**Background**

Robot learning teams need many hours of recorded two-handed work: picking, placing, and passing things from hand to hand. They then run the learned behaviour on the same hardware. They need a tabletop station with two six-axis arms, each with a gripper, which arrives complete, stands on an ordinary bench and can be carried to another room. We expect to build 120 stations a year.

**Goals**

- Each arm's fingertips reach at least 700 mm from its base axis, and the arms can hand things to each other.
- Nominal payload is 2 kg an arm for short lifts, wanted over the whole reach.
- Each gripper opens 95 mm, holds flat-sided things squarely at any opening, and grips with 100 N.
- A camera looks down on the work from at least 600 mm above the bench. Each wrist can carry another.
- A computer and a touch display of about 10 inches are on board.
- Parked, the arms rest without power.

**Constraints**

- The base covers at most 900 x 330 mm of bench, arm leads included. Parked arms and cables plugged in behind may overhang it. Parked height is at most 800 mm.
- Mass is at most 22 kg, with places to lift by hand.
- The bench is smooth and may not be drilled. The station must stay put with both arms loaded at full reach in any direction.
- Supply is 24 V DC through one XT90 plug, at most 800 W.
- The customer's cameras are 42 mm wide, with two M3 threads 20 mm apart and USB cables.
- An operator up to 1.5 m away must be able to stop both arms. Drive power then stays off until a deliberate reset. The arms may sink, but not fall freely.
- Use is daily, in dry rooms at 10 to 35 °C.

# The design

**Decisions**

**1. Arm lengths that fold over the base.** Shoulder to elbow is 264 mm. The forearm runs 245 mm along and 60 mm across, which is 252 mm straight. The wrist adds 71 mm and the gripper 186 mm. With the shoulder 20 mm ahead of the base axis, reach is 20 + 264 + 252 + 71 + 186 = 793 mm. The 60 mm offset lets the forearm fold over the upper arm: their housings need 30.5 + 29 = 59.5 mm.

**2. Two sizes of geared servo, one in each joint.** At full stretch the load hangs 765 mm from the shoulder: 2 x 9.81 x 0.765 = 15.0 Nm.
- The small actuator (300 g, 3 Nm rated, 7 Nm peak) can't do that.
- The large one (360 g, 9 and 27 Nm) in every joint would add 60 g in four places beyond the elbow, or 1.4 Nm at the shoulder, and slow the wrist from 720 to 215 deg/s.

So base, shoulder and elbow get the large one, and wrist and gripper the small one.

**3. A known shortfall at the shoulder.** The five actuators beyond the shoulder ask 7.8 Nm and the structure an estimated 7.5 Nm. With the load that makes 30.3 Nm against a 27 Nm peak. Lightening would have to take 3.3 Nm out of the structure's 7.5 Nm, which I can't do. A stronger shoulder drive would cure it, but needs its own housing. The shoulder must get one all the same, with a peak above 30.3 Nm and a reserve for lifting, and the forearm's 60 mm offset must grow with its housing, as only 0.5 mm is free there; its mass, its current on the 15 A rail and the pull of its peak torque on the suction cups have to be worked out. Until then, full loads are carried closer in.

**4. Forks, not single-sided joints.** A 20 N sideways push at the gripper is 15 Nm at the shoulder. On a single cheek, the actuator's output bearing takes all of it as tilt. A second cheek on a 6803 bearing, 62 mm from the output face, turns it into a pair of about 250 N forces. Shoulder, elbow and wrist pitch are built so.

**5. Links of tube and milled plates.** The upper arm is a 30 x 40 x 1.2 mm tube, 172 mm long, weighing 73 g. Solid bar would weigh 557 g. At the bolt holes the section modulus is about 1,510 mm³, so 27 Nm gives 18 MPa. Turned spacers take the squeeze of the M4 bolts off the thin walls.

**6. The lead goes through the joints.** One flat four-core lead, 8 x 2 mm, carries power and CAN from drive to drive. Outside the shoulder it would need about 120 mm of slack for 210 degrees at 33 mm radius, free to snag. Instead it comes up a hollow axle and stands on edge as a clock spring, in plain bending. Shoulder, elbow and pitch have such loops, 104 to 112 mm long. The 14.6 mm bore passes a 13 x 5.2 mm plug. Base, yaw and roll keep free loops, gripped at both ends.

**7. Sliding jaws.** Pivoted fingers 78 mm long would tilt 38 degrees to move 47.5 mm each, and couldn't hold a wide box squarely. One pinion of 10 mm pitch radius drives two opposed racks on ball guides. Grip torque is 2 x 100 x 0.010 = 2.0 Nm. The driver's current limit holds it there.

**8. Suction instead of ballast.** Two loaded arms tip the station about its front feet with 60.6 Nm. Held down by weight alone, the base would have to weigh about 53 kg. Two lever suction cups, 470 N each, sit between front and rear feet. Ignoring the base's own weight, each cup takes:
- arms forward: 30.3 / 0.168 = 180 N
- arms back: (30.3 − 56 x 0.198) / 0.070 = 275 N

If a cup leaks or its lever is left up, loaded arms can tip the station; with both cups off, even empty arms at full stretch do, as they pull with 2 x 15.3 = 30.6 Nm and all 18 kg in the base would hold only 21 Nm. Each cup therefore needs a vacuum switch in the stop relay's circuit, which cuts drive power while the cups can still hold the sinking arms; how it taps the space under the moving pad has to be worked out, and its setting found by test.

**9. Box behind, mast between.** Electronics under the arms would raise both shoulders by 76 mm. Behind them, the box fits the tray's 270 mm depth, and the folded arms pass 9.5 mm above its lid. The arms stand 610 mm apart. An arm pointing straight up reaches 914 mm, so a camera portal within 800 mm would stand in its way. A single 20 mm tube between the arms carries the camera.

**10. Supply and stop.** Each arm has a fused 15 A rail, enough for six axes at rated current (6 x 2.5 A), but not for the gripper's 2.5 A as well. The drivers' limits must therefore keep each arm's sum within 15 A. A 3 A rail feeds the rest: 33 x 24 = 792 W. The stop button, on a 2 m lead, drops a self-holding relay, which opens a transistor and a relay in each rail. The dead rail is shorted through 1 ohm, so the motors damp the sinking arm.

**What each axis needs, against rated / peak torque**

- Base: no gravity load on a level bench; 9 / 27 Nm accelerates the arm. Its output bearing carries about 31 Nm of tilt, which is to be tested.
- Shoulder: 30.3 Nm against 9 / 27.
- Elbow: load 9.8 Nm, small drives 3.8 Nm, about 17 Nm in all (estimate), against 9 / 27.
- Wrist pitch: load 4.9 Nm, about 6.5 Nm in all (estimate), against 3 / 7. The 0.5 Nm left is within the estimate's error, so the hand has to be weighed, and lightened or given a stronger pitch drive if too little remains for lifting.
- Yaw, with its axis level: load 3.5 Nm, about 4 Nm in all, against 3 / 7.
- Roll: 1.0 Nm for 2 kg held 50 mm off the axis, against 3 / 7.
- Gripper: 2.0 Nm against 3 / 7.

**Making 120 a year**

- Joint plates, cheeks, yoke and brackets: milled 6061-T6, shaped to be reached in two to four set-ups.
- Base sleeve, tool flange, gripper cup and spacers: turned 6061-T6.
- Beams, mast and slotted rails: sawn 6063-T6, drilled where needed in jigs.
- Tray (2 mm), box and lid (1.2 mm): DC01 steel, laser cut and folded, with open corner seams.
- Link covers (ABS) and fingers (PA6-GF30): moulded with draft. At 480 of each a year, they repay moulds.
- Caps, cable covers, keepers, bushes, camera brackets and mast head: PA12, printed from powder without moulds, as they are small or few.
- Rack sliders: 7075-T6, hard anodised. Pinions: hobbed 42CrMo4.
- Bought: 14 actuators, bearings, ball guides, suction cups, computer, display, hub, converter, CAN adapters, fan and stop station.

**Assembly and service**

1. Screw rails, handles and suction cups to the tray.
2. Fit the box body, electronics, lid and mast.
3. Bolt down each arm's foot with its base drive while nothing stands over the bolts. Add the shoulder bar and drive cheek.
4. Build the upper arm with both drives, draw its leads through, and slide it onto the drive cheek. Add the idle cheek over the lead's free plug.
5. Build the forearm onto the elbow. A socket there parts the lead, so the elbow's loop can be replaced alone.
6. Add the wrist, then the gripper, which is held by four radial screws and comes off as a unit, camera bracket included.
7. Screw on each plug keeper once its leads are in, and set the zero offsets last.

**Check against the brief**

The model below still lacks the stronger shoulder drive with the larger forearm offset it needs, and the cups' vacuum switches; both hold up its release, and so do the changes that the list below says must be made.

- Reach 700 mm: met, 793 mm. The bases are 610 mm apart, so hand-over is within reach.
- Payload 2 kg over the whole reach: missed. The shoulder may just hold it to about 600 mm from its axis (estimate, 26 Nm of 27), with almost nothing left for lifting; the true limit has to be measured. Continuous rating covers only the empty arm, to about 350 mm.
- Gripper 95 mm, square, 100 N: met, within rated torque. A stall at 7 Nm gives 350 N and an estimated 490 MPa in the slider's neck, close to yield; the neck must be thickened, or the driver's peak torque locked lower, and then tested.
- Overhead camera above 600 mm: met, about 690 mm. Each gripper has a printed bracket for another camera, which aims it 20 mm beyond the fingertips. The arms can reach the mast, so software must keep them off it.
- Computer and display: met, 10.3 inches.
- Parked without power: the upper arm rests on two pads, and the wrist on the shoulder through a printed keeper; to be tested.
- Base 900 x 330 mm: met. The tray is 760 x 270 mm; with an arm lead's loop and the rear cable gland it is about 790 x 291 mm. Height 800 mm: met, 704 mm.
- Mass 22 kg: estimated at 18 kg, to be weighed. There are two handles for lifting, but the right arm's lead hangs through the right one; the loop or the handle must be moved.
- Stays put: missed while a cup can let go unnoticed. With both cups holding, loads held still on a smooth bench take 275 N of 470 N at worst. Sideways, the outer arm tips it about the end feet with 30.3 − 56 x 0.020 = 29 Nm, and the base's weight, about 10.6 kg, holds 36 Nm. Quick moves, and how long the suction lasts, are to be tested.
- 24 V, 800 W: 792 W with every rail at its rating, but all 14 drives at rated current would bring that to 912 W, so it is met only once the drivers' limits are set as above. Short peaks are to be tested.
- Cameras: met at the mast and on both wrists. The mast head and the grippers' brackets have two M3 holes 20 mm apart, and the box has cable entries. Straight onto a gripper's frame a camera wouldn't fit, as the threads there are 72 mm apart. On the wrist its weight comes off the payload. Hook-and-loop straps, which aren't in the model yet and must be supplied with the station, are to hold its cable along the links with slack at each joint. Whether that cable stays clear, and the yaw's free loop keeps off the camera near the end of its range, is to be tested.
- Stop and reset: met. Led round the tray's end, the 2 m lead brings the button about 1.2 m ahead of the tray, within arm's length of an operator 1.5 m away. There are no brakes, so the damped sinking is to be tested.
- Daily use at 10 to 35 °C: heat and the life of the moving leads are to be tested.

design.py (build123d, millimetres) builds the pieces and their assembly, and ends with product, the parts list, where each made piece names the folder of its shop programs. Its other words: bodies: what moves as one, the first standing still; joins: how the copies of a body hold; joints: a tree, each at 0 in the pose drawn; stops: copies that meet at the end of a range; couples: gears, screws, belts and cables; followers: pushed along until they touch; cables: drawn only; order: each copy with the way it comes from, and how far; show: about six seconds of the product at work; stands: false if it is held, hung or bolted down; mounted: what a wall, door or bench holds; beside: lies by the product; yearly: how many are made in a year; spec: the ratings, loads, sizes and flows of such a product; drives: what moves each axis; tools: tool points with their payload. Part 1 of 4:

FILE: design.py
"""A tabletop station with two six-axis arms, a camera mast and an electronics box.

x runs from the tray's front edge to its back, y along the tray, z up. The arms point to -x.
"""
import math
from collections import defaultdict
from functools import cache

from build123d import *


# ---- Axes
ARM_X, ARM_Y = 38, 305
J2_FORWARD, J2_UP = 20, 116
UPPER_ARM = 264
FOREARM, ELBOW_OFFSET = 245, 60
WRIST = 71
RANGES = {"base": (-150, 180), "shoulder": (0, 210), "elbow": (0, 180), "pitch": (-90, 90), "yaw": (-90, 90), "roll": (-120, 120)}
# arm: y of its base, base angle, wrist pitch, how far each finger stands open
POSES = {"right": (-ARM_Y, -3, -3.5, 21), "left": (ARM_Y, -1, -5, 21)}

# ---- Screws: metric, and the 2.2 tapping screw of the link covers
PITCH = {2: 0.4, 3: 0.5, 4: 0.7, 5: 0.8, 6: 1}
CORE = {2: 1.6, 2.2: 1.75, 3: 2.5, 4: 3.3, 5: 4.2}
CLEAR = {2: 2.4, 2.2: 2.6, 3: 3.4, 4: 4.5, 5: 5.5, 6: 6.6}
COUNTERBORE, DEEP_COUNTERBORE = {2: 4.3, 2.2: 4.6, 3: 6, 4: 7.4, 5: 10}, 6.4
CAP_HEAD = {2: (3.8, 1.5), 3: (5.5, 2.5), 4: (7, 3), 5: (8.5, 4)}  # ISO 4762: head, key
BUTTON_HEAD = {3: (5.7, 1.65, 2), 5: (9.5, 2.75, 3)}  # ISO 7380: head, height, key
SUNK_KEY, SUNK_HEAD = {2: 1.3, 3: 2}, 2.24  # ISO 10642: key, head as a multiple of the thread
LEAD_IN, DRAFT, RIB_DRAFT = 0.4, 1, 0.6
CLINCH_HOLE, INSERT_D, INSERT_L = 4.2, 4, 6
EDGE_BREAK = 0.25  # brushed on the cut edges of tray and box

# ---- Servo actuators: diameter and case length; the front face is z = 0 and the sockets face +x
LARGE, SMALL = (57, 51), (56, 44)
SPIGOT_D, SPIGOT_H, SPIGOT_BORE = 40, 1.8, 40.05
OUTPUT_D, OUTPUT_PROUD, OUTPUT_DEPTH = 35, 2, 6
OUTPUT_PCD, FRONT_PCD, REAR_PCD = 27, 50, 38
PIN_PCD, PIN_D, PIN_H, PIN_HOLE, HUB_BORE, CASE_PLAY = 23, 4, 2.5, 4.1, 16, 0.05
CAP_SEAM, FRONT_SEAM, CAP_SCREWS, CAP_SCREW_Z, CAP_SCREW_SINK, CAP_SCREW_ROOM = 16, 4, (90, 180, 270), 4, 2, 6
SOCKET_Z, SOCKET_Y, SOCKET_FLOOR = 12, 6.8, 19
PLUG_L, PLUG_W, PLUG_H = 13, 13, 5.2  # XT30 2+2
OUTPUT_GRIP, FRONT_GRIP, REAR_GRIP = 7, 2.8, 3  # metal under the screw heads
CASE_SCREW, CASE_SCREW_Z = (2.6, 0.6), 2  # the sockets of the radial screws in the front ring: diameter, depth

# ---- The arms' flat lead, and what holds it
CORE_D, CORES, BEND, LEAD_GRIP = 2, 4, 6, 1.7  # every grip is narrower than the lead, and pinches its insulation
LEAD_W, PLUG_BACK = CORES * CORE_D, SOCKET_FLOOR + PLUG_L
KEEPER_W, KEEPER_H, KEEPER_T, KEEPER_FLARE, KEEPER_STRAP, KEEPER_SCREW_Y, KEEPER_EDGE, KEEPER_TAP = 29, 10, 6.4, 3.5, 16, 4.5, 2.8, 6.5
RIM_KEEPER, RING_KEEPER = (28.5, 31.2, 15, 0.1), (31.5, 34.8, 8, 0.6)  # radius of its seat, its outer face, screws from the plugs, room over the plugs
CLIP_JAW, CLIP_X, CLIP_SCREWS, CLIP_LIP, CLIP_TAP = 2.5, (-7, 1), (7, 17), 0.3, 5
JOINER, JOINER_X, JOINER_DEPTH, JOINER_EARS, JOINER_EAR = (18, 8, 17), -27.5, 9, 23, (5, 2)  # the socket that parts the lead at the elbow

# ---- Base
FOOT_X, FOOT_Y, FOOT_T, FOOT_R = 72, 102, 10, 7
FOOT_BOLTS, FOOT_SPOT = (40, 90), 1.5
FOOT_POCKET, FOOT_POCKET_Y, FOOT_POCKET_DEPTH = (62, 14), 31, 7
COLLAR_D, COLLAR_TOP, COLLAR_NOTCH, J1_SEAT = 69, 18, 10, 15
J1_FRONT = J1_SEAT + LARGE[1]
SLEEVE_D, SLEEVE_BORE, SLEEVE_BOTTOM, SLEEVE_TOP, SLEEVE_NOTCH = 63, 57.4, 20, 71, (32, 12)
SLEEVE_RECESS, RECESS_FLOOR = 59, 69
DOG_W, DOG_BOTTOM = 9.8, 12
STOP_MARGIN, BASE_LUG_AT, NOSE_R, NOSE_BOTTOM = 2, 90, 27.5, 69.3  # hard stops meet this many degrees beyond the range
BASE_LUG_ARC = (360 - RANGES["base"][1] + RANGES["base"][0]) / 2 - STOP_MARGIN

# ---- Forks: the far cheek is driven, the near one runs on a 6803 bearing
CHEEK_IN, CHEEK_OUT = 34, 42
BEARING_BORE, BEARING_D, BEARING_W, BEARING_SHOULDER, BEARING_SEAT = 17, 26, 5, 22.5, 25.98
BAR_W, BAR_BOTTOM, BAR_TOP = 30, 72, 81
REST_PAD = 8
BEARING_AT, BEARING_HUB = 30.6, 29  # the bearing's hub reaches into the idle plate, so that the lead has room to stand on edge beside it
LOOP_FLOOR, LOOP_WAY, LOOP_PEG, TWIST_WAY = BEARING_AT + BEARING_W + 1, 6.4, 4.5, (9, 22, 27)  # the way out of a loop's room; where the lead is turned flat: width, from, to
# joint: radius of its loop's room, angle at which the lead leaves it, the loop's hand, how far along the way it is pinched, the way's length
LOOPS = {"shoulder": (17, 218, 1, 15, 22), "elbow": (17, 52, 1, 13.2, 9), "pitch": (15.5, 175, -1, 14, 20)}
BAR_SCREWS, BAR_DOWELS, DOWEL_D, DOWEL_SEAT, DOWEL_HOLE, DOWEL_L, CHEEK_GRIP = 8.6, 22, 4, 3.98, 4.03, 12, 4
SHOULDER_R, SHOULDER_KNEE, SHOULDER_TOE = 20, -22, 2
COVER_SKIN, SHOULDER_COVER_T, WRIST_COVER_T, SHOULDER_BEVEL, SPOUT = 1.2, 5, 4.4, 1.8, (12, 28, 38)  # spout: width, from, to
SHOULDER_COVER_SCREWS, SHOULDER_COVER_BOTTOM = [(13, -14), (15, -27)], -36
WRIST_COVER_SCREW, WRIST_COVER_PEG, PEG_D = (-17.5, -1), (-15.5, -12.5), 2
SHROUD_BORE, SHROUD_END, SHROUD_WINDOW = 57.4, 20, (-8, 19)

# ---- Links: x runs from the joint's axis toward the beam
PLATE_IN, PLATE_OUT, PLATE_BACK = 27, 33, 35
PLATE_R, NIB = {LARGE: 30.5, SMALL: 29}, (2, 2.5)
NECK_START, NECK_END, NECK_IN, NECK_OUT, NECK_BORE = 23, 46, 13, 28, 58.4
PILOT_AT, PILOT_ARC, PILOT_LIP, PILOT_H = (135, 225), 20, 1, 2.5
TAIL_END, TAIL_OUT, TAIL_FORK, BEAM_SCREWS, BEAM_SCREW_Z, BEAM_GRIP = 6.5, 22, 18, {LARGE: (6, 20), SMALL: (6,)}, 14.5, 3
BEAM_HOLES, SPACER_SEATS = {-1: 7, 1: 7.5}, {-1: 7, 1: 8.5}  # in the tube's walls and in the tails, on the idle and the drive side
SPACER_PRESS, SPACER_PLAY, SPACER_PROUD, SPACER_BAND, SPACER_ROOT, SEAT_RELIEF = 0.03, 0.06, 1.5, 2, 0.2, 0.6
BEAM_W, BEAM_H, BEAM_WALL, TUBE_R = 30, 40, 1.2, 0.3
SPACER_L = BEAM_W + 2 * SPACER_PROUD
NECK_POCKET, NECK_WALL, CHANNEL_W, CHANNEL_FLOOR, POCKET_R = 27.5, 2.5, 13, 28.2, 3.2
AXLE_D, AXLE_BORE, AXLE_END, AXLE_SHOULDER, AXLE_FLOAT, BOSS_D = 16.98, 14.6, 35.7, 19.6, 0.3, 46  # a plug passes the bore
HUB_RECESS, HUB_RECESS_FLOOR = BEARING_HUB + 1, 29.8
BUSH_SEAT, BUSH_LIP, BUSH_DRUM, BUSH_BORE, BUSH_GROOVE = (14.68, 4.5), (16.6, 0.8), 9, 8, (35, 156)  # the groove's middle beyond the lead's entry, and its arc
LOBE_CORE, ROLL_LOBES = 12, (7.5, 17)  # windows between the rear screws: radius, place
BOSS_HOLLOW, HOOD_HOLLOW = (21, 8.4, POCKET_R), (25.5, 9, 5.2)  # behind an actuator: radius, width of the screws' pillars, corner
PLATE_HOLES = {LARGE: [(22, 24), (29, 13)], SMALL: [(21, 25), (29, 25), (30, 13), (30, -8), (26, -20)]}  # along the link, up
PLATE_HOLE, PLATE_SLOT, SPARE_SCREW_R = (2.2, 2), (29, 9, 25, 3, 0.6), 23.5  # diameter, depth; x, from, to, width, depth
RING_HOLE, RING_HOLE_R, RING_HOLES = (3.5, 2.5), 24.7, (45, 135, 225)  # diameter, depth
SHELL_H, SHELL_CUFF, SHELL_END_W, SHELL_WAIST, SHELL_R, SHELL_WALL = 26, 12, 31.6, 24.5, 9, 1.5
CUFF_STEP, SHELL_CROWN, SHELL_GAP, SHELL_SEAM = 0.5, 1, 0.5, 0.1
SHELL_SCREW_AT, SHELL_SCREW_Y, SHELL_SCREW_GRIP, SHELL_SEAT, SHELL_RIB = 0.28, 7, 1.6, (8.4, 5), 1.9
SHELL_ROOT_R = 0.4
SHELL_END_LEAN = 3  # the mould shuts on itself across the cover's open ends
ELBOW_R, ELBOW_TOP, ELBOW_CROWN, ELBOW_OUT, ELBOW_IN, ELBOW_STEP = 30, 90, -4, 47, 20, 32
ELBOW_NECK, ELBOW_EDGE = 41, 1.5
ELBOW_WALL, ELBOW_FRONT_WALL, ELBOW_FLOOR, SECTOR_FLOOR, SECTOR_R, SECTOR_W, SECTOR_ARC = 2, 4, 45, 43.5, 23.5, 9, 86
CAP_D, CAP_T, CAP_PCD, CAP_ANGLES = 51, 2, 43, (45, 165, 285)
CAP_ROOM, CAP_ROOM_FLOOR, CAP_PEG = 34, 40.2, (3.4, 9)
LEAD_WINDOW, ELBOW_WAY, ELBOW_WAY_FLOOR = (15.3, 25), (7, 13, 40.5), 44.2  # a plug passes the window; the way on from it: width, from, to
UPPER_BEAM = UPPER_ARM - 2 * NECK_END
FORE_BEAM = FOREARM - NECK_END - ELBOW_NECK
UPPER_SHELL = UPPER_ARM - 2 * PLATE_BACK - 2 * SHELL_GAP
FORE_SHELL = FOREARM - PLATE_BACK - ELBOW_R - 2 * SHELL_GAP

# ---- Wrist: from the point where the yaw and roll axes cross
WRIST_R, WRIST_DRIVE_R, CHEEK_FRONT, CHEEK_SCREWS = 17.5, 18.5, 30.5, (-13.5, -4.5, 4.5, 13.5)
YOKE_T, YOKE_SPAN, YOKE_WINDOW, RING_D, RING_BOTTOM, J5_FRONT = 7, 45, (48, 28, 14), 58, 39, 47
YOKE_BACK = WRIST - CHEEK_FRONT
HOOD_T, HOOD_D, HOOD_W, HOOD_FRONT, HOOD_BACK, HOOD_EDGE = 6, 57, 40, 21.5, 38, 8
HOOD_POCKET, HOOD_SKIN, HOOD_SCREWS = (34, 5, 6.2), 1.5, (29, 14)
HOOD_WALL, HOOD_FOOT = 2, 10.5  # round the hollow that faces the actuator
ROLL_T, ROLL_D, ROLL_BOTTOM, ROLL_WAIST, ROLL_GRIP = 6, 57, 29, 26, 11
J6_REAR = -22

# ---- Gripper: z runs forward along the roll axis, y up
J6_FRONT = J6_REAR + SMALL[1]
FLANGE_D, FLANGE_BACK, FLANGE_FACE, RADIAL_Z = 49.9, 27, 40, 36
FLANGE_BORE, FLANGE_GRIP = 41, 5
ROLL_LUG, ROLL_LUG_BACK, FLANGE_COLLAR = (21.5, 27), 22.6, 2
ROLL_LUG_ARC = 360 - 2 * (RANGES["roll"][1] + STOP_MARGIN + math.degrees(math.asin(CAP_HEAD[3][0] / FRONT_PCD)))
CUP_BACK, CUP_NECK_D, CUP_BORE, CUP_STEP, CUP_D, CUP_FRONT, CUP_WEB, CUP_NOTCH, CUP_WINDOW = 31, 57, 50, 45, 62, 53, 4, (10, 5), 4.5
CUP_BLEND = 2  # behind the collar, a cone keeps a wall round the floor of the actuator's seat
GRIP_REAR = FLANGE_FACE + CUP_WEB
GRIP_FRONT = GRIP_REAR + SMALL[1]
FRAME_W, FRAME_H, FRAME_R, FRAME_BACK, FRAME_RIM, FRAME_T, FRAME_PAD, RIM_T = 102, 66, 5.5, 82, 97, 5, 1, 2
FRAME_FLOOR = GRIP_FRONT + FRAME_T
EAR_T, EAR_H, EAR_BACK, EAR_FRONT, CAMERA_BRACKET_X = 3, 27, 85, 104, 36
BRACKET_T, BRACKET_ROOM, BRACKET_PAD, BRACKET_GRIP, BRACKET_HEEL, BRACKET_LEAN, BRACKET_SEAT_T = 6, 29, 10, 6, 44.4, 30, 4
BRACKET_PLAN = [(42, -6), (42, 12), (16, 41), (16, 74)]  # one half of its outline, seen along the roll axis
GUIDE_Y, GUIDE_L, GUIDE_W, GUIDE_H, GUIDE_SCREWS, GUIDE_GRIP = 21, 95, 7, 4.8, (-37.5, -22.5, 22.5, 37.5), 2.5  # MGN7
CARRIAGE_L, CARRIAGE_W, CARRIAGE_H, CARRIAGE_HOLES, CARRIAGE_PITCH = 22.5, 17, 8, (8, 12), 25  # two MGN7C on each rail
LEDGE, LEDGE_H, LIP_T = (10, 42), 1, 1.5  # reference edges for rails and carriages, which set the mesh
STROKE, MODULE, TEETH, BACKLASH = 47.5, 1, 20, 0.08
PINION_R = MODULE * TEETH / 2
SLIDER_BACK = FRAME_FLOOR + CARRIAGE_H
SLIDER_T, SLIDER_STEP, SLIDER_END, SLIDER_GRIP, PINCH = 7, 15.5, 25, 4, 0.5
SLIDER_TOP = GUIDE_Y + CARRIAGE_W / 2
SLIDER_SKIN, SLIDER_LAND, SLIDER_CORNER = 1.5, 3.2, 1.6  # the hollow round the outer carriage's screws
TONGUE_X, TONGUE_T, TONGUE_BOTTOM, TONGUE_FRONT, TONGUE_SCREWS, TONGUE_FILLET = 12, 8, -14, 120.4, (113.5, 9.5), 1
HAUNCH_T, HAUNCH_STEP, HAUNCH_END = 3, 12.5, 5  # it backs the tongue, stands clear of the pinion and passes over the frame's ear
NUT_PLATE, NUT_PLATE_R, NUT_PLATE_X, SLOT_PLAY, NUT_SLOT_R = (26, 10, 3), 1.5, 4.5, 0.2, 0.5
HUB_T, HUB_COLLAR, SHAFT_D, PINION_BORE, PINION_BACK, PINION_HUB, PINION_W, CROSS_PIN, CROSS_PIN_SEAT = 2.7, 11, 7.98, 8, 94, 12, 6, (3, 12, 97.5), 2.98
FINGER_BACK = SLIDER_BACK + SLIDER_T + 0.5
FINGER_ROOT, FINGER_TIP, FINGER_H, FINGER_W, TIP_H, TIP_W = 117, 186, 33.5, 25, 7.5, 6
FINGER_WINDOW, FINGER_WALL, FINGER_FLOOR, FINGER_RECESS = (124, 19, 169, 2.5), 1.6, 2.5, 15.6
FINGER_RIB, FINGER_RIBS, FINGER_DIMPLES, PAD_T, PAD_L = 1.2, (131, 146, 163), (176, 181), 1, 16
FINGER_CORNER_R, FINGER_FLOOR_R = 1.5, 1  # in the pockets

# ---- Tray, rails, handles
TRAY_X, TRAY_Y, TRAY_TOP, SKIRT, TRAY_T = 270, 760, 25, 23, 2
RAIL, RAIL_L, REAR_RAIL_X, RAIL_SCREW_Y, SPARE_HOLE_Y, BUMPER_Y = 20, 720, 256, 224, 203, 345
SLOT_MOUTH, SLOT_LIP, SLOT_W, SLOT_DEPTH, RAIL_CORE = 6.2, 1.8, 11, 6.5, 4.2  # 20 x 20 profile, slot 6
FRONT_RAILS = (ARM_X - FOOT_BOLTS[0] / 2, ARM_X + FOOT_BOLTS[0] / 2)
HANDLE_D, HANDLE_X, HANDLE_Y, HANDLE_SPAN, HANDLE_H, HANDLE_R, HANDLE_TAP = 10, 11, 369, 100, 54, 12, 13
SUCKER_X, SUCKER_Y, SUCKER_D, WASHER_D, WASHER_T = 186, 311, 115, 26, 2
SUCKER_PAD, SUCKER_LIFT, STEM_D, STEM_DISC, STEM_HOLE, BELL_SCREWS, BELL_TAP = 4, 3, 10, 44, 10.5, 19, 7
SUCKER_LIP, SUCKER_PROUD = 5, 2  # the pad's lip outside the bell, and how far it stands below the feet when free
TRAY_HOLES = [(151, -277), (158, -275)]
CAM_SET, CAM_R, CAM_PIN, LEVER_W, LEVER_L, PADDLE_AT, PADDLE_D = 11, 5, (5, 20), 18, 68, 55, 26
CAM_PIN_Z = TRAY_TOP + WASHER_T + CAM_SET

# ---- Mast
MAST_X, MAST, MAST_WALL, MAST_TOP, MAST_PLUG = 50, 20, 2, 677, 15.5
MAST_FOOT, MAST_FOOT_T, MAST_BOLT_Y, MAST_SPIGOT, MAST_SPIGOT_W, MAST_TAP = (36, 56), 8, 20, 36, 15.7, 8.5
MAST_L = MAST_TOP - TRAY_TOP - MAST_FOOT_T
MAST_LOW_SCREWS, MAST_TOP_SCREWS, MAST_PLATE = (5, 15), (9, 25), (13, 20, 3)
HEAD_W, HEAD_REACH, HEAD_RISE, HEAD_FLANGE, HEAD_PLUG_L, HEAD_LIP = 28, 48, 27, 3, 32, (25, 2, 4)
CAMERA_W, CAMERA_SCREWS, CAMERA_GRIP = 42, 20, 2.5  # RealSense D405

# ---- Electronics box
BOX_FRONT, BOX_Y, BOX_TOP, BOX_T = 77, 536, 101, 1.2
BOX_X, BOX_MID = TRAY_X - BOX_FRONT, (TRAY_X + BOX_FRONT) / 2
BODY_H = BOX_TOP - TRAY_TOP - 2 * BOX_T
LIP, SIDE_LIP, LIP_GAP, LID_SCREW_Y, LID_SCREW_Z, LID_PLAY, LID_HOLE, LIP_R = 12, 6, 118, (124, 253), 93.5, 0.3, 4, 4
VENT_Y, VENT_PITCH, VENTS, VENT_W, VENT_Z = 132, 20, 5, 4, (44, 88)
SHORT_VENT, LEAD_SLOT, GROMMET_LIP = (230, 66, 88), (250, 61, 22, 7), 2
SIDE_HOLE, CAMERA_CABLE = (112, 60, 20), 4.5  # a moulded USB-A plug passes the hole
HATCH, HATCH_OPENING, HATCH_SCREW = (174, 27.5, 96.5), (104, 34, 88), (61, 53)
WINDOW, WINDOW_X, DISPLAY, DISPLAY_STUDS, BEZEL = (102, 244), 195, (112, 254, 6), (90, 264), 4
FAN_X, FAN_Z, FAN, FAN_T, FAN_HOLES, FAN_HOLE, GRILLE = 228, 65, 60, 15, 50, 4.3, (5.5, 4.4, 6, 2.6, 2)  # first ring, pitch, rings, slot, spoke
FLOOR_BOLTS, FLOOR_SCREWS = (-215, 215), [(95, -235), (95, 235), (105, 80)]
STANDOFF_H, EAR = 6, (8, 2)
DECK = TRAY_TOP + STANDOFF_H
# bought units on standoffs: centre, body x y z
COMPUTER, HUB = ((210, 20), (112, 116, 38)), ((136, 0), (28, 96, 16))
CONVERTER, ADAPTER = ((222, 195), (58, 64, 24)), (20, 44, 11)
ADAPTERS = [(103, -95), (103, -165)]
HUB_PORTS, HUB_DC, COMPUTER_USB, COMPUTER_DC, COMPUTER_INPUT = (-36, -18, 0, 18, 36), -9, (-25, 15), -5, -15
USB_NOSE, USB_BODY, DC_NOSE, DC_BODY, SIGNAL_NOSE, SIGNAL_BODY = (12, 4.5, 9), (16, 8, 22), (5.5, 9.5), (10, 20), (8, 4, 5), (10, 5.7, 3)  # USB-A, 5.5 x 2.1 barrel, JST XH
BOOT_D, BOOT_L, BOOT_Z, BOOTS, DISPLAY_BOOT = 5, 5, 5.5, {"hub": 9, "adapter": -7, "converter": (18, -10, -20)}, (5, 48)  # where captive cords leave their units
BOARD_AT, BOARD, BOARD_HOLES = (186, -158), (136, 140, 1.6), (63, 65)
POWER_PITCH, INLET_WIRE = 5.7, 3.2  # Mega-Fit; 2.5 mm2
POWER_HEADER_H, TERMINAL_H, HEADER_H = 15, 10, 8  # Mega-Fit, MSTB, XH; the plugs in them are left undrawn
BOARD_PORTS = {"inlet": (58.5, -20), "right": (-50, -36), "left": (-50, 16), "right CAN": (-50, -53), "left CAN": (-50, -1), "stop": (18, 62), "state": (2, 62), "converter": (48, 61), "fan": (33, 62)}
BOARD_PEGS = {"inlet": [(3, -10.9), (3, 10.9)], "right": [(-8, -3), (8, -3)], "left": [(-8, -3), (8, -3)]}  # Mega-Fit headers
REAR_PORTS, INLET_AT, INLET, INLET_SCREWS, GLAND_AT, GLAND_D = (100, 26), (-125, 74), (21, 10.5), 30, (-62, 68), 12
STOP_AT, STOP_BOX, STOP_BUTTONS, STOP_LEAD, HANK = (315, 130), (66, 100, 45), (18, -28), 6, (355, -20, 50, 5)  # the hank's centre, radius and turns

X, Y, Z = Vector(1, 0, 0), Vector(0, 1, 0), Vector(0, 0, 1)
UP = (Align.CENTER, Align.CENTER, Align.MIN)
DOWN = (Align.CENTER, Align.CENTER, Align.MAX)
CUT = Mode.SUBTRACT
HERE = Location()
ACROSS = Rot(-90, 0, 0)  # an actuator that lies across the arm, output to the far side
ACROSS_BACK = Rot(0, 180, 0) * ACROSS  # the same with its sockets forward
YAW = Plane((0, 0, 0), x_dir=Y, z_dir=-Z).location
TOOL = Plane((0, 0, 0), x_dir=-Y, z_dir=-X).location
GRIP = Rot(0, 0, -90)
ROLL = TOOL * GRIP  # the roll actuator's sockets look down, where its plugs clear the yoke at every yaw


# ---- Features that many pieces share
def spot(frame, point):
    return (frame * Location(Vector(point))).position


def way(frame, direction):
    return spot(frame, direction) - frame.position


def polar(radius, angle):
    return radius * math.cos(math.radians(angle)), radius * math.sin(math.radians(angle))


def circle_of(diameter, count, z, frame=HERE, start=0):
    return [spot(frame, (*polar(diameter / 2, start + 360 * k / count), z)) for k in range(count)]


def output_holes(z, frame=HERE):
    return circle_of(OUTPUT_PCD, 6, z, frame)


def front_holes(z, frame=HERE):
    return circle_of(FRONT_PCD, 6, z, frame)


def rear_holes(z, frame=HERE):
    return circle_of(REAR_PCD, 4, z, frame, 45)


def pin_holes(z, frame=HERE):
    return circle_of(PIN_PCD, 2, z, frame, 30)


def corners(size, centre=(0, 0)):
    return [(centre[0] + i * size[0] / 2, centre[1] + j * size[1] / 2) for i in (-1, 1) for j in (-1, 1)]


def aimed(spots, into, depth=0):
    return [Plane(Vector(s) + into * depth, z_dir=into).location for s in spots]


def drill(spots, into, diameter, depth):
    with Locations(*aimed(spots, into)):
        Cylinder(diameter / 2, depth, align=UP, mode=CUT)


def sink(spots, into, mouth, diameter):
    with Locations(*aimed(spots, into)):
        Cone(mouth / 2, diameter / 2, (mouth - diameter) / 2, align=UP, mode=CUT)


def bore(centre, into, diameter, depth):
    """A seat with its lead-in."""
    drill([centre], into, diameter, depth)
    sink([centre], into, diameter + 2 * LEAD_IN, diameter)


def tap(spots, into, size, depth):
    """A blind thread; its core hole runs three pitches further."""
    drill(spots, into, CORE[size], depth + 3 * PITCH[size])
    drill(spots, into, size, depth)


def counterbore(spots, into, size, depth, grip, mouth=None):
    drill(spots, into, CLEAR[size], depth)
    drill(spots, into, mouth or COUNTERBORE[size], depth - grip)


def countersink(spots, into, size, depth):
    drill(spots, into, CLEAR[size], depth)
    sink(spots, into, SUNK_HEAD * size, CLEAR[size])


def boss(centre, along, diameter, height, lead_in=LEAD_IN):
    with Locations(*aimed([centre], along)):
        Cylinder(diameter / 2, height - lead_in, align=UP)
        if lead_in:
            with Locations((0, 0, height - lead_in)):
                Cone(diameter / 2, diameter / 2 - lead_in, lead_in, align=UP)


def output_seat(frame, face, back, grip=OUTPUT_GRIP, mouth=None):
    """Six screws and two pins of an actuator's output, in a hub from face to back along the frame's z."""
    counterbore(output_holes(back, frame), way(frame, -Z), 3, back - face, grip, mouth)
    drill(pin_holes(face, frame), way(frame, Z), PIN_HOLE, PIN_H + 0.5)
    drill([spot(frame, (0, 0, face))], way(frame, Z), HUB_BORE, back - face)


def lobes(radius, place):
    Circle(LOBE_CORE)
    with PolarLocations(place, 4):
        Circle(radius)


def rear_hollow(radius, pillar, corner):
    """It leaves an actuator's rear cap a rim and four pillars to bear on."""
    with BuildSketch() as hollow:
        Circle(radius)
        with PolarLocations(REAR_PCD, 4, 45):
            SlotCenterToCenter(REAR_PCD, pillar, mode=CUT)
    return round_corners(hollow.sketch, corner)


def side(y):
    """The upright plane at y, seen from the near side; it extrudes toward -y."""
    return Plane.XZ.offset(-y)


def span(x0, x1, y0, y1, radius=0, mode=Mode.ADD):
    with Locations(((x0 + x1) / 2, (y0 + y1) / 2)):
        if radius:
            RectangleRounded(abs(x1 - x0), abs(y1 - y0), radius, mode=mode)
        else:
            Rectangle(abs(x1 - x0), abs(y1 - y0), mode=mode)


def upright_slot(y, z0, z1, width):
    with Locations((y, (z0 + z1) / 2)):
        SlotOverall(z1 - z0, width, rotation=90)


def block(x0, x1, y0, y1, z0, z1, mode=Mode.ADD):
    with Locations(((x0 + x1) / 2, (y0 + y1) / 2, (z0 + z1) / 2)):
        Box(abs(x1 - x0), abs(y1 - y0), abs(z1 - z0), mode=mode)


def outline(*points, mode=Mode.ADD):
    turns = sum(a[0] * b[1] - a[1] * b[0] for a, b in zip(points, points[1:] + points[:1]))
    Polygon(*(points if turns > 0 else points[::-1]), align=None, mode=mode)


def sector(inner, outer, middle, arc, mode=Mode.ADD):
    with BuildSketch() as sketch:
        with BuildLine():
            for r in (inner, outer):
                CenterArc((0, 0), r, middle - arc / 2, arc)
            for s in (-1, 1):
                Line(polar(inner, middle + s * arc / 2), polar(outer, middle + s * arc / 2))
        make_face()
    add(sketch.sketch, mode=mode)


def nearest(sketch, *points):
    return [sketch.vertices().sort_by_distance(p)[0] for p in points]


def ridges(solid):
    """A solid's sharp outside edges; those of a core leave inside corners in the moulding."""
    normals = defaultdict(list)
    for face in solid.faces():
        for edge in face.edges():
            normals[edge].append(face.normal_at(edge @ 0.5))
    return [edge for edge, n in normals.items() if n[0].dot(n[-1]) < 0.7 and not solid.is_inside(edge @ 0.5 + (n[0] - n[-1]) * 0.05)]


def round_corners(sketch, radius):
    """A pocket's outline as a cutter of that radius leaves it."""
    return Sketch([offset(offset(face, -radius, mode=Mode.PRIVATE), radius, mode=Mode.PRIVATE).face() for face in sketch.faces()])


def tangent(radius, point, hand):
    return polar(radius, math.degrees(math.atan2(point[1], point[0]) + hand * math.acos(radius / math.hypot(*point))))


def teardrop(radius, points, radii):
    """A round head about the origin that runs out to corners, which are listed anticlockwise."""
    first, last = tangent(radius, points[0], -1), tangent(radius, points[-1], 1)
    away = math.degrees(math.atan2(-points[0][1] - points[-1][1], -points[0][0] - points[-1][0]))
    with BuildSketch() as sketch:
        with BuildLine():
            Polyline(first, *points, last)
            ThreePointArc(last, polar(radius, away), first)
        make_face()
        for point, r in zip(points, radii):
            if r:
                fillet(nearest(sketch, point), r)
    return sketch.sketch


def turned(profile):
    """The half section of a round piece, as (radius, z) corners."""
    with BuildSketch(Plane.XZ) as sketch:
        outline(*profile)
    return sketch.sketch


# ---- Strain relief
def keeper_place(actuator, front):
    """Level with the plugs of an actuator whose front face is given."""
    return front * Pos(0, 0, SOCKET_Z - actuator[1])


YAW_KEEPER = keeper_place(SMALL, YAW * Pos(0, 0, -J5_FRONT))
ROLL_KEEPER = keeper_place(SMALL, ROLL * Pos(0, 0, J6_FRONT))
BASE_KEEPER = keeper_place(LARGE, Pos(0, 0, J1_FRONT)) * Rot(180, 0, 0)
GRIP_KEEPER = keeper_place(SMALL, Pos(0, 0, GRIP_FRONT) * GRIP) * Pos((CUP_D - SLEEVE_D) / 2, 0, 0)


def keeper_screws(keeper, place=HERE, seat=False):
    """At their heads, or where they enter the keeper's seat."""
    x = math.sqrt(keeper[0] ** 2 - KEEPER_SCREW_Y ** 2) if seat else keeper[1]
    return [spot(place, (x, s * KEEPER_SCREW_Y, -keeper[2])) for s in (-1, 1)]


def keeper_threads(keeper, place):
    drill(keeper_screws(keeper, place), way(place, -X), 2, KEEPER_TAP + keeper[1] - keeper[0])


def flared_grip(length, flare, ends):
    """A grip along x about the origin, whose mouths open on the lead's least bend."""
    r, half = BEND - LEAD_GRIP / 2, LEAD_GRIP / 2
    with BuildSketch() as grip:
        Rectangle(length, LEAD_GRIP)
        for s in ends:
            span(s * (length / 2 - flare), s * length / 2, -r, r)
            with Locations(*[(s * (length / 2 - flare), k * (r + half)) for k in (-1, 1)]):
                Circle(r, mode=CUT)
    return grip.sketch


def plug_keeper(keeper):
    """It shuts an actuator's plugs in, and grips their leads, which are slid in from the sides past a lip."""
    seat, face, screws, room = keeper
    back, inner = PLUG_BACK + room, SOCKET_Y - LEAD_W / 2 - 0.2
    with BuildPart() as part:
        with BuildSketch(Plane.XY.offset(-KEEPER_H / 2)):
            span(back, back + KEEPER_T, -KEEPER_W / 2, KEEPER_W / 2, 1.5)
        extrude(amount=KEEPER_H)
        with BuildSketch(Plane.XY.offset(-screws - KEEPER_EDGE)):
            span(seat - 2, face, -KEEPER_STRAP / 2, KEEPER_STRAP / 2)
            Circle(seat, mode=CUT)
        extrude(amount=screws + KEEPER_EDGE - PLUG_H / 2 - 0.4)
        with BuildSketch(side(KEEPER_STRAP / 2)):
            outline((face - 1, KEEPER_EDGE - screws), (face, KEEPER_EDGE - screws), (back + 2, -KEEPER_H / 2), (back + 2, 2 - KEEPER_H / 2), (face - 1, 2 - KEEPER_H / 2))
        extrude(amount=KEEPER_STRAP)
        for s in (-1, 1):
            extrude(side(s * inner) * Pos(back + KEEPER_T / 2, 0) * flared_grip(KEEPER_T, KEEPER_FLARE, [1]), amount=s * (inner - KEEPER_W / 2), mode=CUT)
            for k in (-1, 1):
                block(back, back + KEEPER_T - KEEPER_FLARE, s * (2 * SOCKET_Y - inner), s * (2 * SOCKET_Y - inner + 1.5), k * (LEAD_GRIP / 2 - CLIP_LIP), k * LEAD_GRIP)
        countersink(keeper_screws(keeper), -X, 2, face - seat + 2)
    return part.part


@cache
def make_rim_keeper():
    return plug_keeper(RIM_KEEPER)


@cache
def make_ring_keeper():
    return plug_keeper(RING_KEEPER)


CLIP_Y, CLIP_Z = OUTPUT_D / 2 + CLIP_JAW + LEAD_GRIP / 2, ROLL_BOTTOM + ROLL_T / 2


def clip_screws(y):
    return [(x, y, CLIP_Z) for x in CLIP_SCREWS]


@cache
def make_lead_clip():
    """On the roll bracket's side: it holds the yaw loop's lower end on edge and sends it forward, away from the yoke."""
    seat, low, high, middle = OUTPUT_D / 2, CLIP_Z - LEAD_W / 2 - 0.2, CLIP_Z + LEAD_W / 2 + 0.2, sum(CLIP_X) / 2
    with BuildPart() as part:
        block(CLIP_X[1], CLIP_SCREWS[1] + 3.5, seat, seat + CLIP_JAW, ROLL_BOTTOM - 0.5, ROLL_BOTTOM + ROLL_T + 0.5)
        block(*CLIP_X, seat, 2 * CLIP_Y - seat, low - 2, high + 1)
        extrude(Pos(middle, CLIP_Y, low) * flared_grip(CLIP_X[1] - CLIP_X[0], KEEPER_FLARE, [-1]), amount=2 * LEAD_W, mode=CUT)
        for k in (-1, 1):
            block(CLIP_X[0] + KEEPER_FLARE, CLIP_X[1], CLIP_Y + k * (LEAD_GRIP / 2 - CLIP_LIP), CLIP_Y + k * LEAD_GRIP, high, high + 1)
        countersink(clip_screws(seat + CLIP_JAW), -Y, 2, CLIP_JAW)
    return part.part


# ---- Base and shoulder
@cache
def make_foot_plate():
    with BuildPart() as part:
        with BuildSketch():
            RectangleRounded(FOOT_X, FOOT_Y, FOOT_R)
        extrude(amount=FOOT_T)
        boss((0, 0, FOOT_T), Z, COLLAR_D, COLLAR_TOP - FOOT_T, 0)
        bore((0, 0, COLLAR_TOP), -Z, LARGE[0] + CASE_PLAY, COLLAR_TOP - J1_SEAT)
        with BuildSketch(Plane.XY.offset(FOOT_T)):
            with PolarLocations(COLLAR_D / 2, 4):
                RectangleRounded(2 * COLLAR_NOTCH, COLLAR_NOTCH, POCKET_R)
        extrude(amount=COLLAR_TOP, mode=CUT)
        with BuildSketch():
            with Locations((0, -FOOT_POCKET_Y), (0, FOOT_POCKET_Y)):
                RectangleRounded(*FOOT_POCKET, POCKET_R)
        extrude(amount=FOOT_POCKET_DEPTH, mode=CUT)
        bore((0, 0, J1_SEAT), -Z, REAR_PCD - 10, J1_SEAT)
        counterbore(rear_holes(0), Z, 3, J1_SEAT, REAR_GRIP)
        counterbore([(*c, FOOT_T) for c in corners(FOOT_BOLTS)], -Z, 5, FOOT_T, FOOT_T - FOOT_SPOT)
    return part.part


def sleeve_profile():
    r, inner, pilot = SLEEVE_D / 2, SLEEVE_BORE / 2, SPIGOT_BORE / 2
    outside = [(r - LEAD_IN, DOG_BOTTOM), (r, DOG_BOTTOM + LEAD_IN), (r, SLEEVE_TOP - LEAD_IN), (r - LEAD_IN, SLEEVE_TOP)]
    inside = [(inner + LEAD_IN, DOG_BOTTOM), (inner, DOG_BOTTOM + LEAD_IN), (inner, J1_FRONT), (pilot + LEAD_IN, J1_FRONT), (pilot, J1_FRONT + LEAD_IN), (pilot, SLEEVE_TOP)]
    return outside, inside


@cache
def make_base_sleeve():
    """Screwed to the base actuator's front, it carries the base's hard stop; its dog lies in the collar with play, and backs up the actuator's rear screws."""
    outside, inside = sleeve_profile()
    with BuildPart() as part:
        revolve(turned(outside + inside[::-1]), Axis.Z)
        with BuildSketch(Plane.XY.offset(DOG_BOTTOM)):
            Circle(SLEEVE_D)
            span(-DOG_W / 2, DOG_W / 2, 0, SLEEVE_D, mode=CUT)
        extrude(amount=SLEEVE_BOTTOM - DOG_BOTTOM, mode=CUT)
        block(0, SLEEVE_D, -SLEEVE_NOTCH[0] / 2, SLEEVE_NOTCH[0] / 2, SLEEVE_BOTTOM, SLEEVE_BOTTOM + SLEEVE_NOTCH[1], CUT)  # for the plugs
        with BuildSketch(Plane.XY.offset(RECESS_FLOOR)):
            Circle(SLEEVE_RECESS / 2)
            sector(OUTPUT_D / 2, SLEEVE_D, BASE_LUG_AT, BASE_LUG_ARC, CUT)
        extrude(amount=SLEEVE_TOP - RECESS_FLOOR, mode=CUT)
        countersink(front_holes(RECESS_FLOOR), -Z, 3, RECESS_FLOOR - J1_FRONT)
        keeper_threads(RING_KEEPER, BASE_KEEPER)
    return part.part


def bar_ends(pitch, y, x=0, z=(BAR_BOTTOM + BAR_TOP) / 2):
    return [(x + s * pitch / 2, y, z) for s in (-1, 1)]


@cache
def make_shoulder_bar():
    face = J1_FRONT + OUTPUT_PROUD
    with BuildPart() as part:
        with BuildSketch(Plane.XY.offset(BAR_BOTTOM)) as plan:
            Rectangle(BAR_W, 2 * CHEEK_IN)
            Circle(OUTPUT_D / 2)
            fillet([v for v in plan.vertices() if abs(v.X) < BAR_W / 2 + 0.1 and abs(v.Y) < BAR_W], 8)
        extrude(amount=BAR_TOP - BAR_BOTTOM)
        with BuildSketch(Plane.XY.offset(NOSE_BOTTOM)):  # it meets the sleeve's lug beyond either end of the range
            sector(OUTPUT_D / 2 - 1, NOSE_R, BASE_LUG_AT + 180 - sum(RANGES["base"]) / 2, BASE_LUG_ARC)
        extrude(amount=BAR_BOTTOM - NOSE_BOTTOM)
        boss((0, 0, BAR_BOTTOM), -Z, OUTPUT_D, BAR_BOTTOM - face)
        output_seat(HERE, face, BAR_TOP)
        for s in (-1, 1):
            block(BAR_W / 2 - REST_PAD, BAR_W / 2, s * PLATE_IN, s * CHEEK_IN, BAR_TOP, J2_UP - PLATE_R[LARGE])  # the folded upper arm rests here
            tap(bar_ends(BAR_SCREWS, s * CHEEK_IN), Y * -s, 4, 9.5)
            drill(bar_ends(BAR_DOWELS, s * CHEEK_IN), Y * -s, DOWEL_SEAT, DOWEL_L / 2)
    return part.part


def cheek_foot(pitch, y):
    return bar_ends(pitch, y, J2_FORWARD, (BAR_BOTTOM + BAR_TOP) / 2 - J2_UP)


def shoulder_outline(inset=0, bottom=BAR_BOTTOM - J2_UP - 1):
    back = J2_FORWARD + BAR_W / 2 + 1 - inset
    return teardrop(SHOULDER_R - inset, [(SHOULDER_TOE + inset, bottom), (back, bottom), (back, SHOULDER_KNEE)], (2, 2, 8))


def shoulder_cheek(s):
    with BuildPart() as part:
        extrude(side(s * CHEEK_IN) * shoulder_outline(), amount=s * (CHEEK_IN - CHEEK_OUT))
        counterbore(cheek_foot(BAR_SCREWS, s * CHEEK_OUT), Y * -s, 4, CHEEK_OUT - CHEEK_IN, CHEEK_GRIP)
        drill(cheek_foot(BAR_DOWELS, s * CHEEK_IN), Y * s, DOWEL_HOLE, CHEEK_OUT - CHEEK_IN)
    return part.part


def drive_hub(back):
    boss((0, CHEEK_IN, 0), -Y, OUTPUT_D, CHEEK_IN - PLATE_IN - OUTPUT_PROUD)
    output_seat(ACROSS, PLATE_IN + OUTPUT_PROUD, back)


def bearing_seat():
    boss((0, -CHEEK_IN, 0), Y, BEARING_HUB, CHEEK_IN - BEARING_AT, 0)
    bore((0, -BEARING_AT, 0), -Y, BEARING_SEAT, BEARING_W)
    drill([(0, -BEARING_AT, 0)], -Y, BEARING_SHOULDER, CHEEK_OUT - BEARING_AT)


def loop_spot(joint, along, inside=CORE_D / 2):
    """A point of the way out of a loop's room, so far along it and inside its outer wall, as (x, z)."""
    radius, angle, hand = LOOPS[joint][:3]
    point = Vector(radius - inside, hand * along).rotate(Axis.Z, angle)
    return point.X, point.Y


def loop_way(joint, width, start, end, inside=CORE_D / 2):
    SlotCenterPoint(loop_spot(joint, (start + end) / 2, inside), loop_spot(joint, end, inside), width)


def loop_room(joint, width=LOOP_WAY):
    """The room in which the lead lies on edge as a clock spring, and the way out of it."""
    radius, *_, run = LOOPS[joint]
    with BuildSketch() as room:
        Circle(radius)
        loop_way(joint, width, 0, run, width / 2)
        if joint == "shoulder":
            loop_way(joint, *TWIST_WAY)
    return room.sketch


@cache
def make_shoulder_drive_cheek():
    with BuildPart() as part:
        add(shoulder_cheek(1))
        drive_hub(CHEEK_OUT)
    return part.part


@cache
def make_shoulder_idle_cheek():
    with BuildPart() as part:
        add(shoulder_cheek(-1))
        bearing_seat()
        extrude(side(-LOOP_FLOOR) * loop_room("shoulder"), amount=CHEEK_OUT - LOOP_FLOOR, mode=CUT)
        drill([(x, -CHEEK_OUT, z) for x, z in SHOULDER_COVER_SCREWS], Y, 2, CHEEK_OUT - CHEEK_IN)
    return part.part


def cover_inside(joint, thickness, screws):
    """The upper part of a loop's room, and a peg that pinches the loop's outer end against the cheek's wall."""
    ceiling, (x, z) = CHEEK_OUT + thickness - COVER_SKIN, loop_spot(joint, LOOPS[joint][3], LEAD_GRIP + LOOP_PEG / 2)
    extrude(side(-CHEEK_OUT) * loop_room(joint, LOOP_PEG), amount=thickness - COVER_SKIN, mode=CUT)
    boss((x, -ceiling, z), Y, LOOP_PEG, ceiling - LOOP_FLOOR - 0.3, 0.8)
    countersink([(x, -CHEEK_OUT - thickness, z) for x, z in screws], Y, 2, thickness)


@cache
def make_shoulder_cover():
    width, start, end = SPOUT
    with BuildPart() as part:
        extrude(side(-CHEEK_OUT) * shoulder_outline(0.5, SHOULDER_COVER_BOTTOM), amount=SHOULDER_COVER_T)
        chamfer(part.faces().sort_by(Axis.Y)[0].edges(), SHOULDER_BEVEL)
        with BuildSketch(side(-CHEEK_OUT)):
            outline(*[loop_spot("shoulder", along, (CORE_D + s * width) / 2) for along, s in ((start, -1), (end, -1), (end, 1), (start, 1))])
        extrude(amount=SHOULDER_COVER_T)
        with BuildSketch(side(-CHEEK_OUT)):
            loop_way("shoulder", TWIST_WAY[0], TWIST_WAY[2], end)
        extrude(amount=SHOULDER_COVER_T - COVER_SKIN, mode=CUT)
        cover_inside("shoulder", SHOULDER_COVER_T, SHOULDER_COVER_SCREWS)
    return part.part

@cache
def make_shoulder_shroud():
    r = PLATE_R[LARGE]
    with BuildPart() as part:
        Cylinder(r, 2 * PLATE_IN - 0.4)
        Cylinder(SHROUD_BORE / 2, 2 * PLATE_IN, mode=CUT)
        block(SHROUD_END, r, -r, r, -PLATE_IN, PLATE_IN, CUT)
        block(-r, r, -r, -SHROUD_WINDOW[1], SHROUD_WINDOW[0], PLATE_IN, CUT)
        with BuildSketch(Plane.XY.offset(-PLATE_IN)):  # the idle plate's pilot lugs key it against turning
            for angle in PILOT_AT:
                sector(BOSS_D / 2, LARGE[0] / 2 + PILOT_LIP + 0.15, angle, PILOT_ARC + 0.8)
        extrude(amount=2 * PLATE_IN - LARGE[1] + PILOT_H + 0.5, mode=CUT)
    return part.part


# ---- Upper arm and forearm
def beam_bolts(actuator, start, z):
    """Each passes through a spacer, which takes its squeeze off the tube."""
    return [(start + x, s * BEAM_SCREW_Z, z) for x in BEAM_SCREWS[actuator] for s in (-1, 1)]


def spacer_seats(bolts, s, outward):
    """The first two spacers dowel a tail, one in a round seat and one in a slot that points at it; the others' seats are relieved."""
    first, second, *others = map(Vector, bolts)
    along, into = (second - first).normalized(), outward * s
    drill([first], into, SPACER_SEATS[s], SPACER_PROUD)
    with BuildSketch(Plane(second, x_dir=along, z_dir=into)) as slot:
        SlotCenterToCenter(SEAT_RELIEF, SPACER_SEATS[s])
    extrude(slot.sketch, amount=SPACER_PROUD, mode=CUT)
    for at in others:
        drill([at], into, SPACER_SEATS[s] + SEAT_RELIEF, SPACER_PROUD)


def tail_outline(actuator, start):
    """The fork that lies on the beam's side, with a prong for each row of bolts."""
    end = start + BEAM_SCREWS[actuator][-1] + TAIL_END
    with BuildSketch() as tail:
        span(start, end, -BEAM_H / 2, BEAM_H / 2)
        fillet(tail.vertices().group_by(Axis.X)[-1], 4)
        span(start + 3, 2 * end, -TAIL_FORK / 2, TAIL_FORK / 2, 6.5, CUT)
    return tail.sketch


def neck_bore(actuator, s):
    """The idle plate's neck is part of its pilot on the actuator's case; the drive plate's clears the case."""
    return NECK_BORE if s > 0 else actuator[0] + CASE_PLAY


def side_plate(actuator, s):
    """One half of a link's end housing; s is 1 on the drive side and -1 on the idle side."""
    radius = PLATE_R[actuator]
    with BuildPart() as part:
        with BuildSketch(Plane.XY.offset(s * PLATE_IN)):
            Circle(radius)
            span(0, PLATE_BACK + NIB[0], -radius, radius)
            span(PLATE_BACK, PLATE_BACK + 10, NIB[1] - radius, radius - NIB[1], 1.6, CUT)
        extrude(amount=s * (PLATE_OUT - PLATE_IN))
        with BuildSketch(Plane.XY.offset(s * NECK_IN)):
            span(NECK_START, NECK_END, -BEAM_H / 2, BEAM_H / 2)
            Circle(neck_bore(actuator, s) / 2, mode=CUT)
        extrude(amount=s * (NECK_OUT - NECK_IN))
        extrude(Plane.XY.offset(s * BEAM_W / 2) * tail_outline(actuator, NECK_END), amount=s * (TAIL_OUT - BEAM_W / 2))
        with BuildSketch(Plane.XY.offset(s * NECK_IN)):
            span(NECK_START - 4, NECK_END - NECK_WALL, -NECK_POCKET / 2, NECK_POCKET / 2, POCKET_R)
        extrude(amount=s * (PLATE_IN - NECK_IN), mode=CUT)
        with BuildSketch(Plane.XY.offset(s * NECK_IN)):
            span(PLATE_BACK, NECK_END - NECK_WALL, -NECK_POCKET / 2, NECK_POCKET / 2, POCKET_R)
        extrude(amount=s * (NECK_OUT - NECK_IN), mode=CUT)
        if s > 0:
            drill(beam_bolts(actuator, NECK_END, TAIL_OUT), -Z, 4, TAIL_OUT - BEAM_W / 2)
        else:
            counterbore(beam_bolts(actuator, NECK_END, -TAIL_OUT), Z, 4, TAIL_OUT - BEAM_W / 2, BEAM_GRIP)
        spacer_seats(beam_bolts(actuator, NECK_END, s * BEAM_W / 2), s, Z)
        drill([(x, -up, s * PLATE_OUT) for x, up in PLATE_HOLES[actuator]], Z * -s, *PLATE_HOLE)
    return part.part


def drive_plate(actuator):
    with BuildPart() as part:
        add(side_plate(actuator, 1))
        bore((0, 0, PLATE_IN), Z, SPIGOT_BORE, PLATE_OUT - PLATE_IN)
        counterbore(front_holes(PLATE_OUT), -Z, 3, PLATE_OUT - PLATE_IN, FRONT_GRIP)
    return part.part


def idle_plate(actuator):
    """Its neck and two lugs close round the actuator's case, and so put the hollow axle on the output's axis."""
    rear, pilot = PLATE_IN - actuator[1], neck_bore(actuator, -1)
    with BuildPart() as part:
        add(side_plate(actuator, -1))
        boss((0, 0, -PLATE_IN), Z, BOSS_D, PLATE_IN + rear, 0)
        with BuildSketch(Plane.XY.offset(-PLATE_IN)):
            for angle in PILOT_AT:
                sector(BOSS_D / 2 - 1, actuator[0] / 2 + PILOT_LIP, angle, PILOT_ARC)
        extrude(amount=PLATE_IN + rear + PILOT_H)
        bore((0, 0, rear + PILOT_H), -Z, pilot, PILOT_H)
        sink([(0, 0, -NECK_IN)], -Z, pilot + 2 * LEAD_IN, pilot)
        drill([(0, 0, -PLATE_OUT)], Z, HUB_RECESS, PLATE_OUT - HUB_RECESS_FLOOR)
        boss((0, 0, -HUB_RECESS_FLOOR), -Z, AXLE_SHOULDER, BEARING_AT - AXLE_FLOAT - HUB_RECESS_FLOOR, 0)
        boss((0, 0, -HUB_RECESS_FLOOR), -Z, AXLE_D, AXLE_END - HUB_RECESS_FLOOR)
        bore((0, 0, -AXLE_END), Z, AXLE_BORE, AXLE_END + rear)
        with BuildSketch(Plane.XY.offset(-CHANNEL_FLOOR)):
            add(rear_hollow(*BOSS_HOLLOW))
            span(0, PLATE_BACK, -CHANNEL_W / 2, CHANNEL_W / 2)
            span(NECK_START - 4, NECK_END - NECK_WALL, -NECK_POCKET / 2, NECK_POCKET / 2, POCKET_R)
        extrude(amount=CHANNEL_FLOOR, mode=CUT)
        counterbore(rear_holes(-PLATE_OUT), Z, 3, PLATE_OUT + rear, REAR_GRIP)
    return part.part


@cache
def make_large_drive_plate():
    return drive_plate(LARGE)


@cache
def make_large_idle_plate():
    x, low, high, width, depth = PLATE_SLOT
    with BuildPart() as part:
        add(idle_plate(LARGE))
        boss((0, -SPARE_SCREW_R, -PLATE_IN), Z, 5, 2 * PLATE_IN - LARGE[1], 0)
        drill([(0, -SPARE_SCREW_R, -PLATE_OUT)], Z, 3, PLATE_OUT)
        sink([(0, -SPARE_SCREW_R, -PLATE_OUT)], Z, SUNK_HEAD * 3, 3)
        drill([(*polar(RING_HOLE_R, -angle), -PLATE_OUT) for angle in RING_HOLES], Z, *RING_HOLE)
        with BuildSketch(Plane.XY.offset(-PLATE_OUT)):
            upright_slot(x, -high, -low, width)
        extrude(amount=depth, mode=CUT)
    return part.part


@cache
def make_small_drive_plate():
    return drive_plate(SMALL)


@cache
def make_small_idle_plate():
    return idle_plate(SMALL)


@cache
def make_cable_bush():
    """Pressed into the hollow axle, it pinches the lead against the bore, and is the drum on which the loop winds."""
    drum = AXLE_BORE - 2 * LEAD_GRIP
    with BuildPart() as part:
        boss((0, 0, 0), Z, *BUSH_SEAT)
        boss((0, 0, 0), -Z, *BUSH_LIP, 0)
        with BuildSketch():
            sector(drum / 2, AXLE_D, 180, BUSH_GROOVE[1])
        extrude(amount=BUSH_DRUM, both=True, mode=CUT)
        boss((0, 0, 0), -Z, drum, BUSH_DRUM)
        drill([(0, 0, -BUSH_DRUM)], Z, BUSH_BORE, 2 * BUSH_DRUM)
    return part.part


def shell_screws(length, z, sides=(1,)):
    return [(s * round(length * SHELL_SCREW_AT), k * SHELL_SCREW_Y, z) for s in (-1, 1) for k in sides]


def beam_holes(length, front):
    return [(s * (length / 2 - x), BEAM_W / 2, z) for s, actuator in ((-1, front), (1, LARGE)) for x, z, _ in beam_bolts(actuator, 0, 0)]


def beam(length, front):
    with BuildPart() as part:
        with BuildSketch(Plane.YZ):
            RectangleRounded(BEAM_W, BEAM_H, TUBE_R)
            Rectangle(BEAM_W - 2 * BEAM_WALL, BEAM_H - 2 * BEAM_WALL, mode=CUT)
        extrude(amount=length / 2, both=True)
        drill(beam_holes(length, front), -Y, BEAM_HOLES[1], BEAM_WALL)
        sink(beam_holes(length, front), -Y, BEAM_HOLES[1] + 2 * SPACER_ROOT, BEAM_HOLES[1])
        drill(beam_holes(length, front), -Y, BEAM_HOLES[-1], BEAM_W)
        drill(shell_screws(length, BEAM_H / 2, (-1, 1)), -Z, CORE[2.2], BEAM_WALL)
    return part.part


@cache
def make_upper_arm_beam():
    return beam(UPPER_BEAM, LARGE)


@cache
def make_forearm_beam():
    return beam(FORE_BEAM, SMALL)


def spacer_profile():
    """Stepped, so that it slips through the tube's first wall and is tight in both only as its collar comes to rest; both ends slide into the tails."""
    (tip, collar), (shank, band) = [(SPACER_SEATS[s] - SPACER_PLAY) / 2 for s in (-1, 1)], [(BEAM_HOLES[s] + SPACER_PRESS) / 2 for s in (-1, 1)]
    edge, shoulder = 0.3, SPACER_L - SPACER_PROUD
    return [(tip - edge, 0), (tip, edge), (tip, SPACER_PROUD), (shank, SPACER_PROUD + edge), (shank, shoulder - SPACER_BAND - 0.8), (band, shoulder - SPACER_BAND), (band, shoulder),
            (collar, shoulder), (collar, SPACER_L - edge), (collar - edge, SPACER_L)]


@cache
def make_beam_spacer():
    with BuildPart() as part:
        revolve(turned([(CLEAR[4] / 2, 0), *spacer_profile(), (CLEAR[4] / 2, SPACER_L)]), Axis.Z)
    return part.part


def cover_section(x, half_width, inset):
    """One side of a link cover: widest along a crease at half height, and drafted from the seam."""
    w, h, fall = half_width - inset, SHELL_H - inset, math.tan(math.radians(DRAFT))
    half = [(y, h - y * fall) for y in (-1, w - SHELL_CROWN)]
    with BuildSketch(Plane.YZ.offset(x)) as sketch:
        outline(*half, (w, 0), *[(y, -z) for y, z in half[::-1]])
        fillet([v for v in sketch.vertices() if abs(v.Y) > 1 and v.X > 0], SHELL_R - inset)
    return sketch.sketch


@cache
def cover_form(length, inset, step):
    """A link cover's outer or inner form, drawn in toward the middle between two cuffs."""
    end, flare, lean = length / 2, length / 2 - SHELL_CUFF, PLATE_BACK * math.tan(math.radians(SHELL_END_LEAN))
    with BuildPart() as part:
        loft([cover_section(flare * k / 3, SHELL_WAIST + (SHELL_END_W - SHELL_WAIST) * (k / 3) ** 2, inset) for k in range(-3, 4)])
        for s in (-1, 1):
            loft([cover_section(s * x, SHELL_END_W, inset - rise) for x, rise in ((flare, 0), (flare + CUFF_STEP, step), (end + 1, step))], ruled=True)
        with BuildSketch():
            outline((-end, SHELL_SEAM), (end, SHELL_SEAM), (end - lean, PLATE_BACK), (lean - end, PLATE_BACK))
        extrude(amount=2 * SHELL_H, both=True, mode=Mode.INTERSECT)
    return part.part


@cache
def cover_room(length, beam_length):
    """The hollow of a link cover, round two screw seats that lie on the beam and two ribs that hook under it"""
    seat, top, fall = BEAM_H / 2, SHELL_H + 2, math.tan(math.radians(RIB_DRAFT))
    floor = (seat - (SHELL_END_W - BEAM_W / 2) * fall, seat + SHELL_SCREW_GRIP + (SHELL_END_W - SHELL_SCREW_Y) * fall)
    with BuildPart() as part:
        add(cover_form(length, SHELL_WALL, CUFF_STEP))
        with BuildSketch(side(SHELL_END_W)):
            for x, _, _ in shell_screws(beam_length, seat):
                span(x - SHELL_SEAT[0] / 2, x + SHELL_SEAT[0] / 2, floor[0], top)
                span(x - SHELL_SEAT[1] / 2, x + SHELL_SEAT[1] / 2, floor[1], top, mode=CUT)
                span(x - SHELL_RIB / 2, x + SHELL_RIB / 2, -top, -seat)
        extrude(amount=SHELL_END_W - 1, taper=RIB_DRAFT, mode=CUT)
        fillet([e for e in ridges(part.part) if abs(e.center().X) < length / 2 - 2 * SHELL_CUFF and e.center().Y > 2 * SHELL_SEAM], SHELL_ROOT_R)
    return part.part


def link_cover(length, beam_length):
    """One side of a link's cover; two close round the beam."""
    with BuildPart() as part:
        add(cover_form(length, 0, CUFF_STEP))
        add(cover_room(length, beam_length), mode=CUT)
        counterbore(shell_screws(beam_length, SHELL_H), -Z, 2.2, SHELL_H - BEAM_H / 2 + 0.5, SHELL_SCREW_GRIP + 2)
    return part.part


@cache
def make_upper_arm_cover():
    return link_cover(UPPER_SHELL, UPPER_BEAM)


@cache
def make_forearm_cover():
    return link_cover(FORE_SHELL, FORE_BEAM)


def elbow_outline(front=0, inset=0):
    """The plate, or with its walls given, the pocket that leaves a closed box behind the neck."""
    top = ELBOW_TOP - inset
    with BuildSketch() as sketch:
        add(teardrop(ELBOW_R - inset, [(ELBOW_CROWN - inset, top), (inset - ELBOW_R, top)], (10 - inset, 0 if front else 2.5)))
        if front:
            span(-2 * ELBOW_R, front - ELBOW_R, -ELBOW_TOP, 2 * ELBOW_TOP, mode=CUT)
            span(-ELBOW_TOP, ELBOW_TOP, -ELBOW_TOP, ELBOW_STEP + inset, mode=CUT)
            fillet(nearest(sketch, (-ELBOW_R, ELBOW_TOP), (-ELBOW_R, ELBOW_STEP), (ELBOW_R, ELBOW_STEP)), POCKET_R + 1)
    return sketch.sketch


def cap_screws(y):
    return [(x, y, z) for x, z in (polar(CAP_PCD / 2, angle) for angle in CAP_ANGLES)]


def elbow_bolts(y):
    return [(-x, y, ELBOW_OFFSET + z) for x, z, _ in beam_bolts(LARGE, ELBOW_NECK, 0)]


def joiner_screws(y):
    return [(JOINER_X, y, ELBOW_OFFSET + s * JOINER_EARS / 2) for s in (-1, 1)]
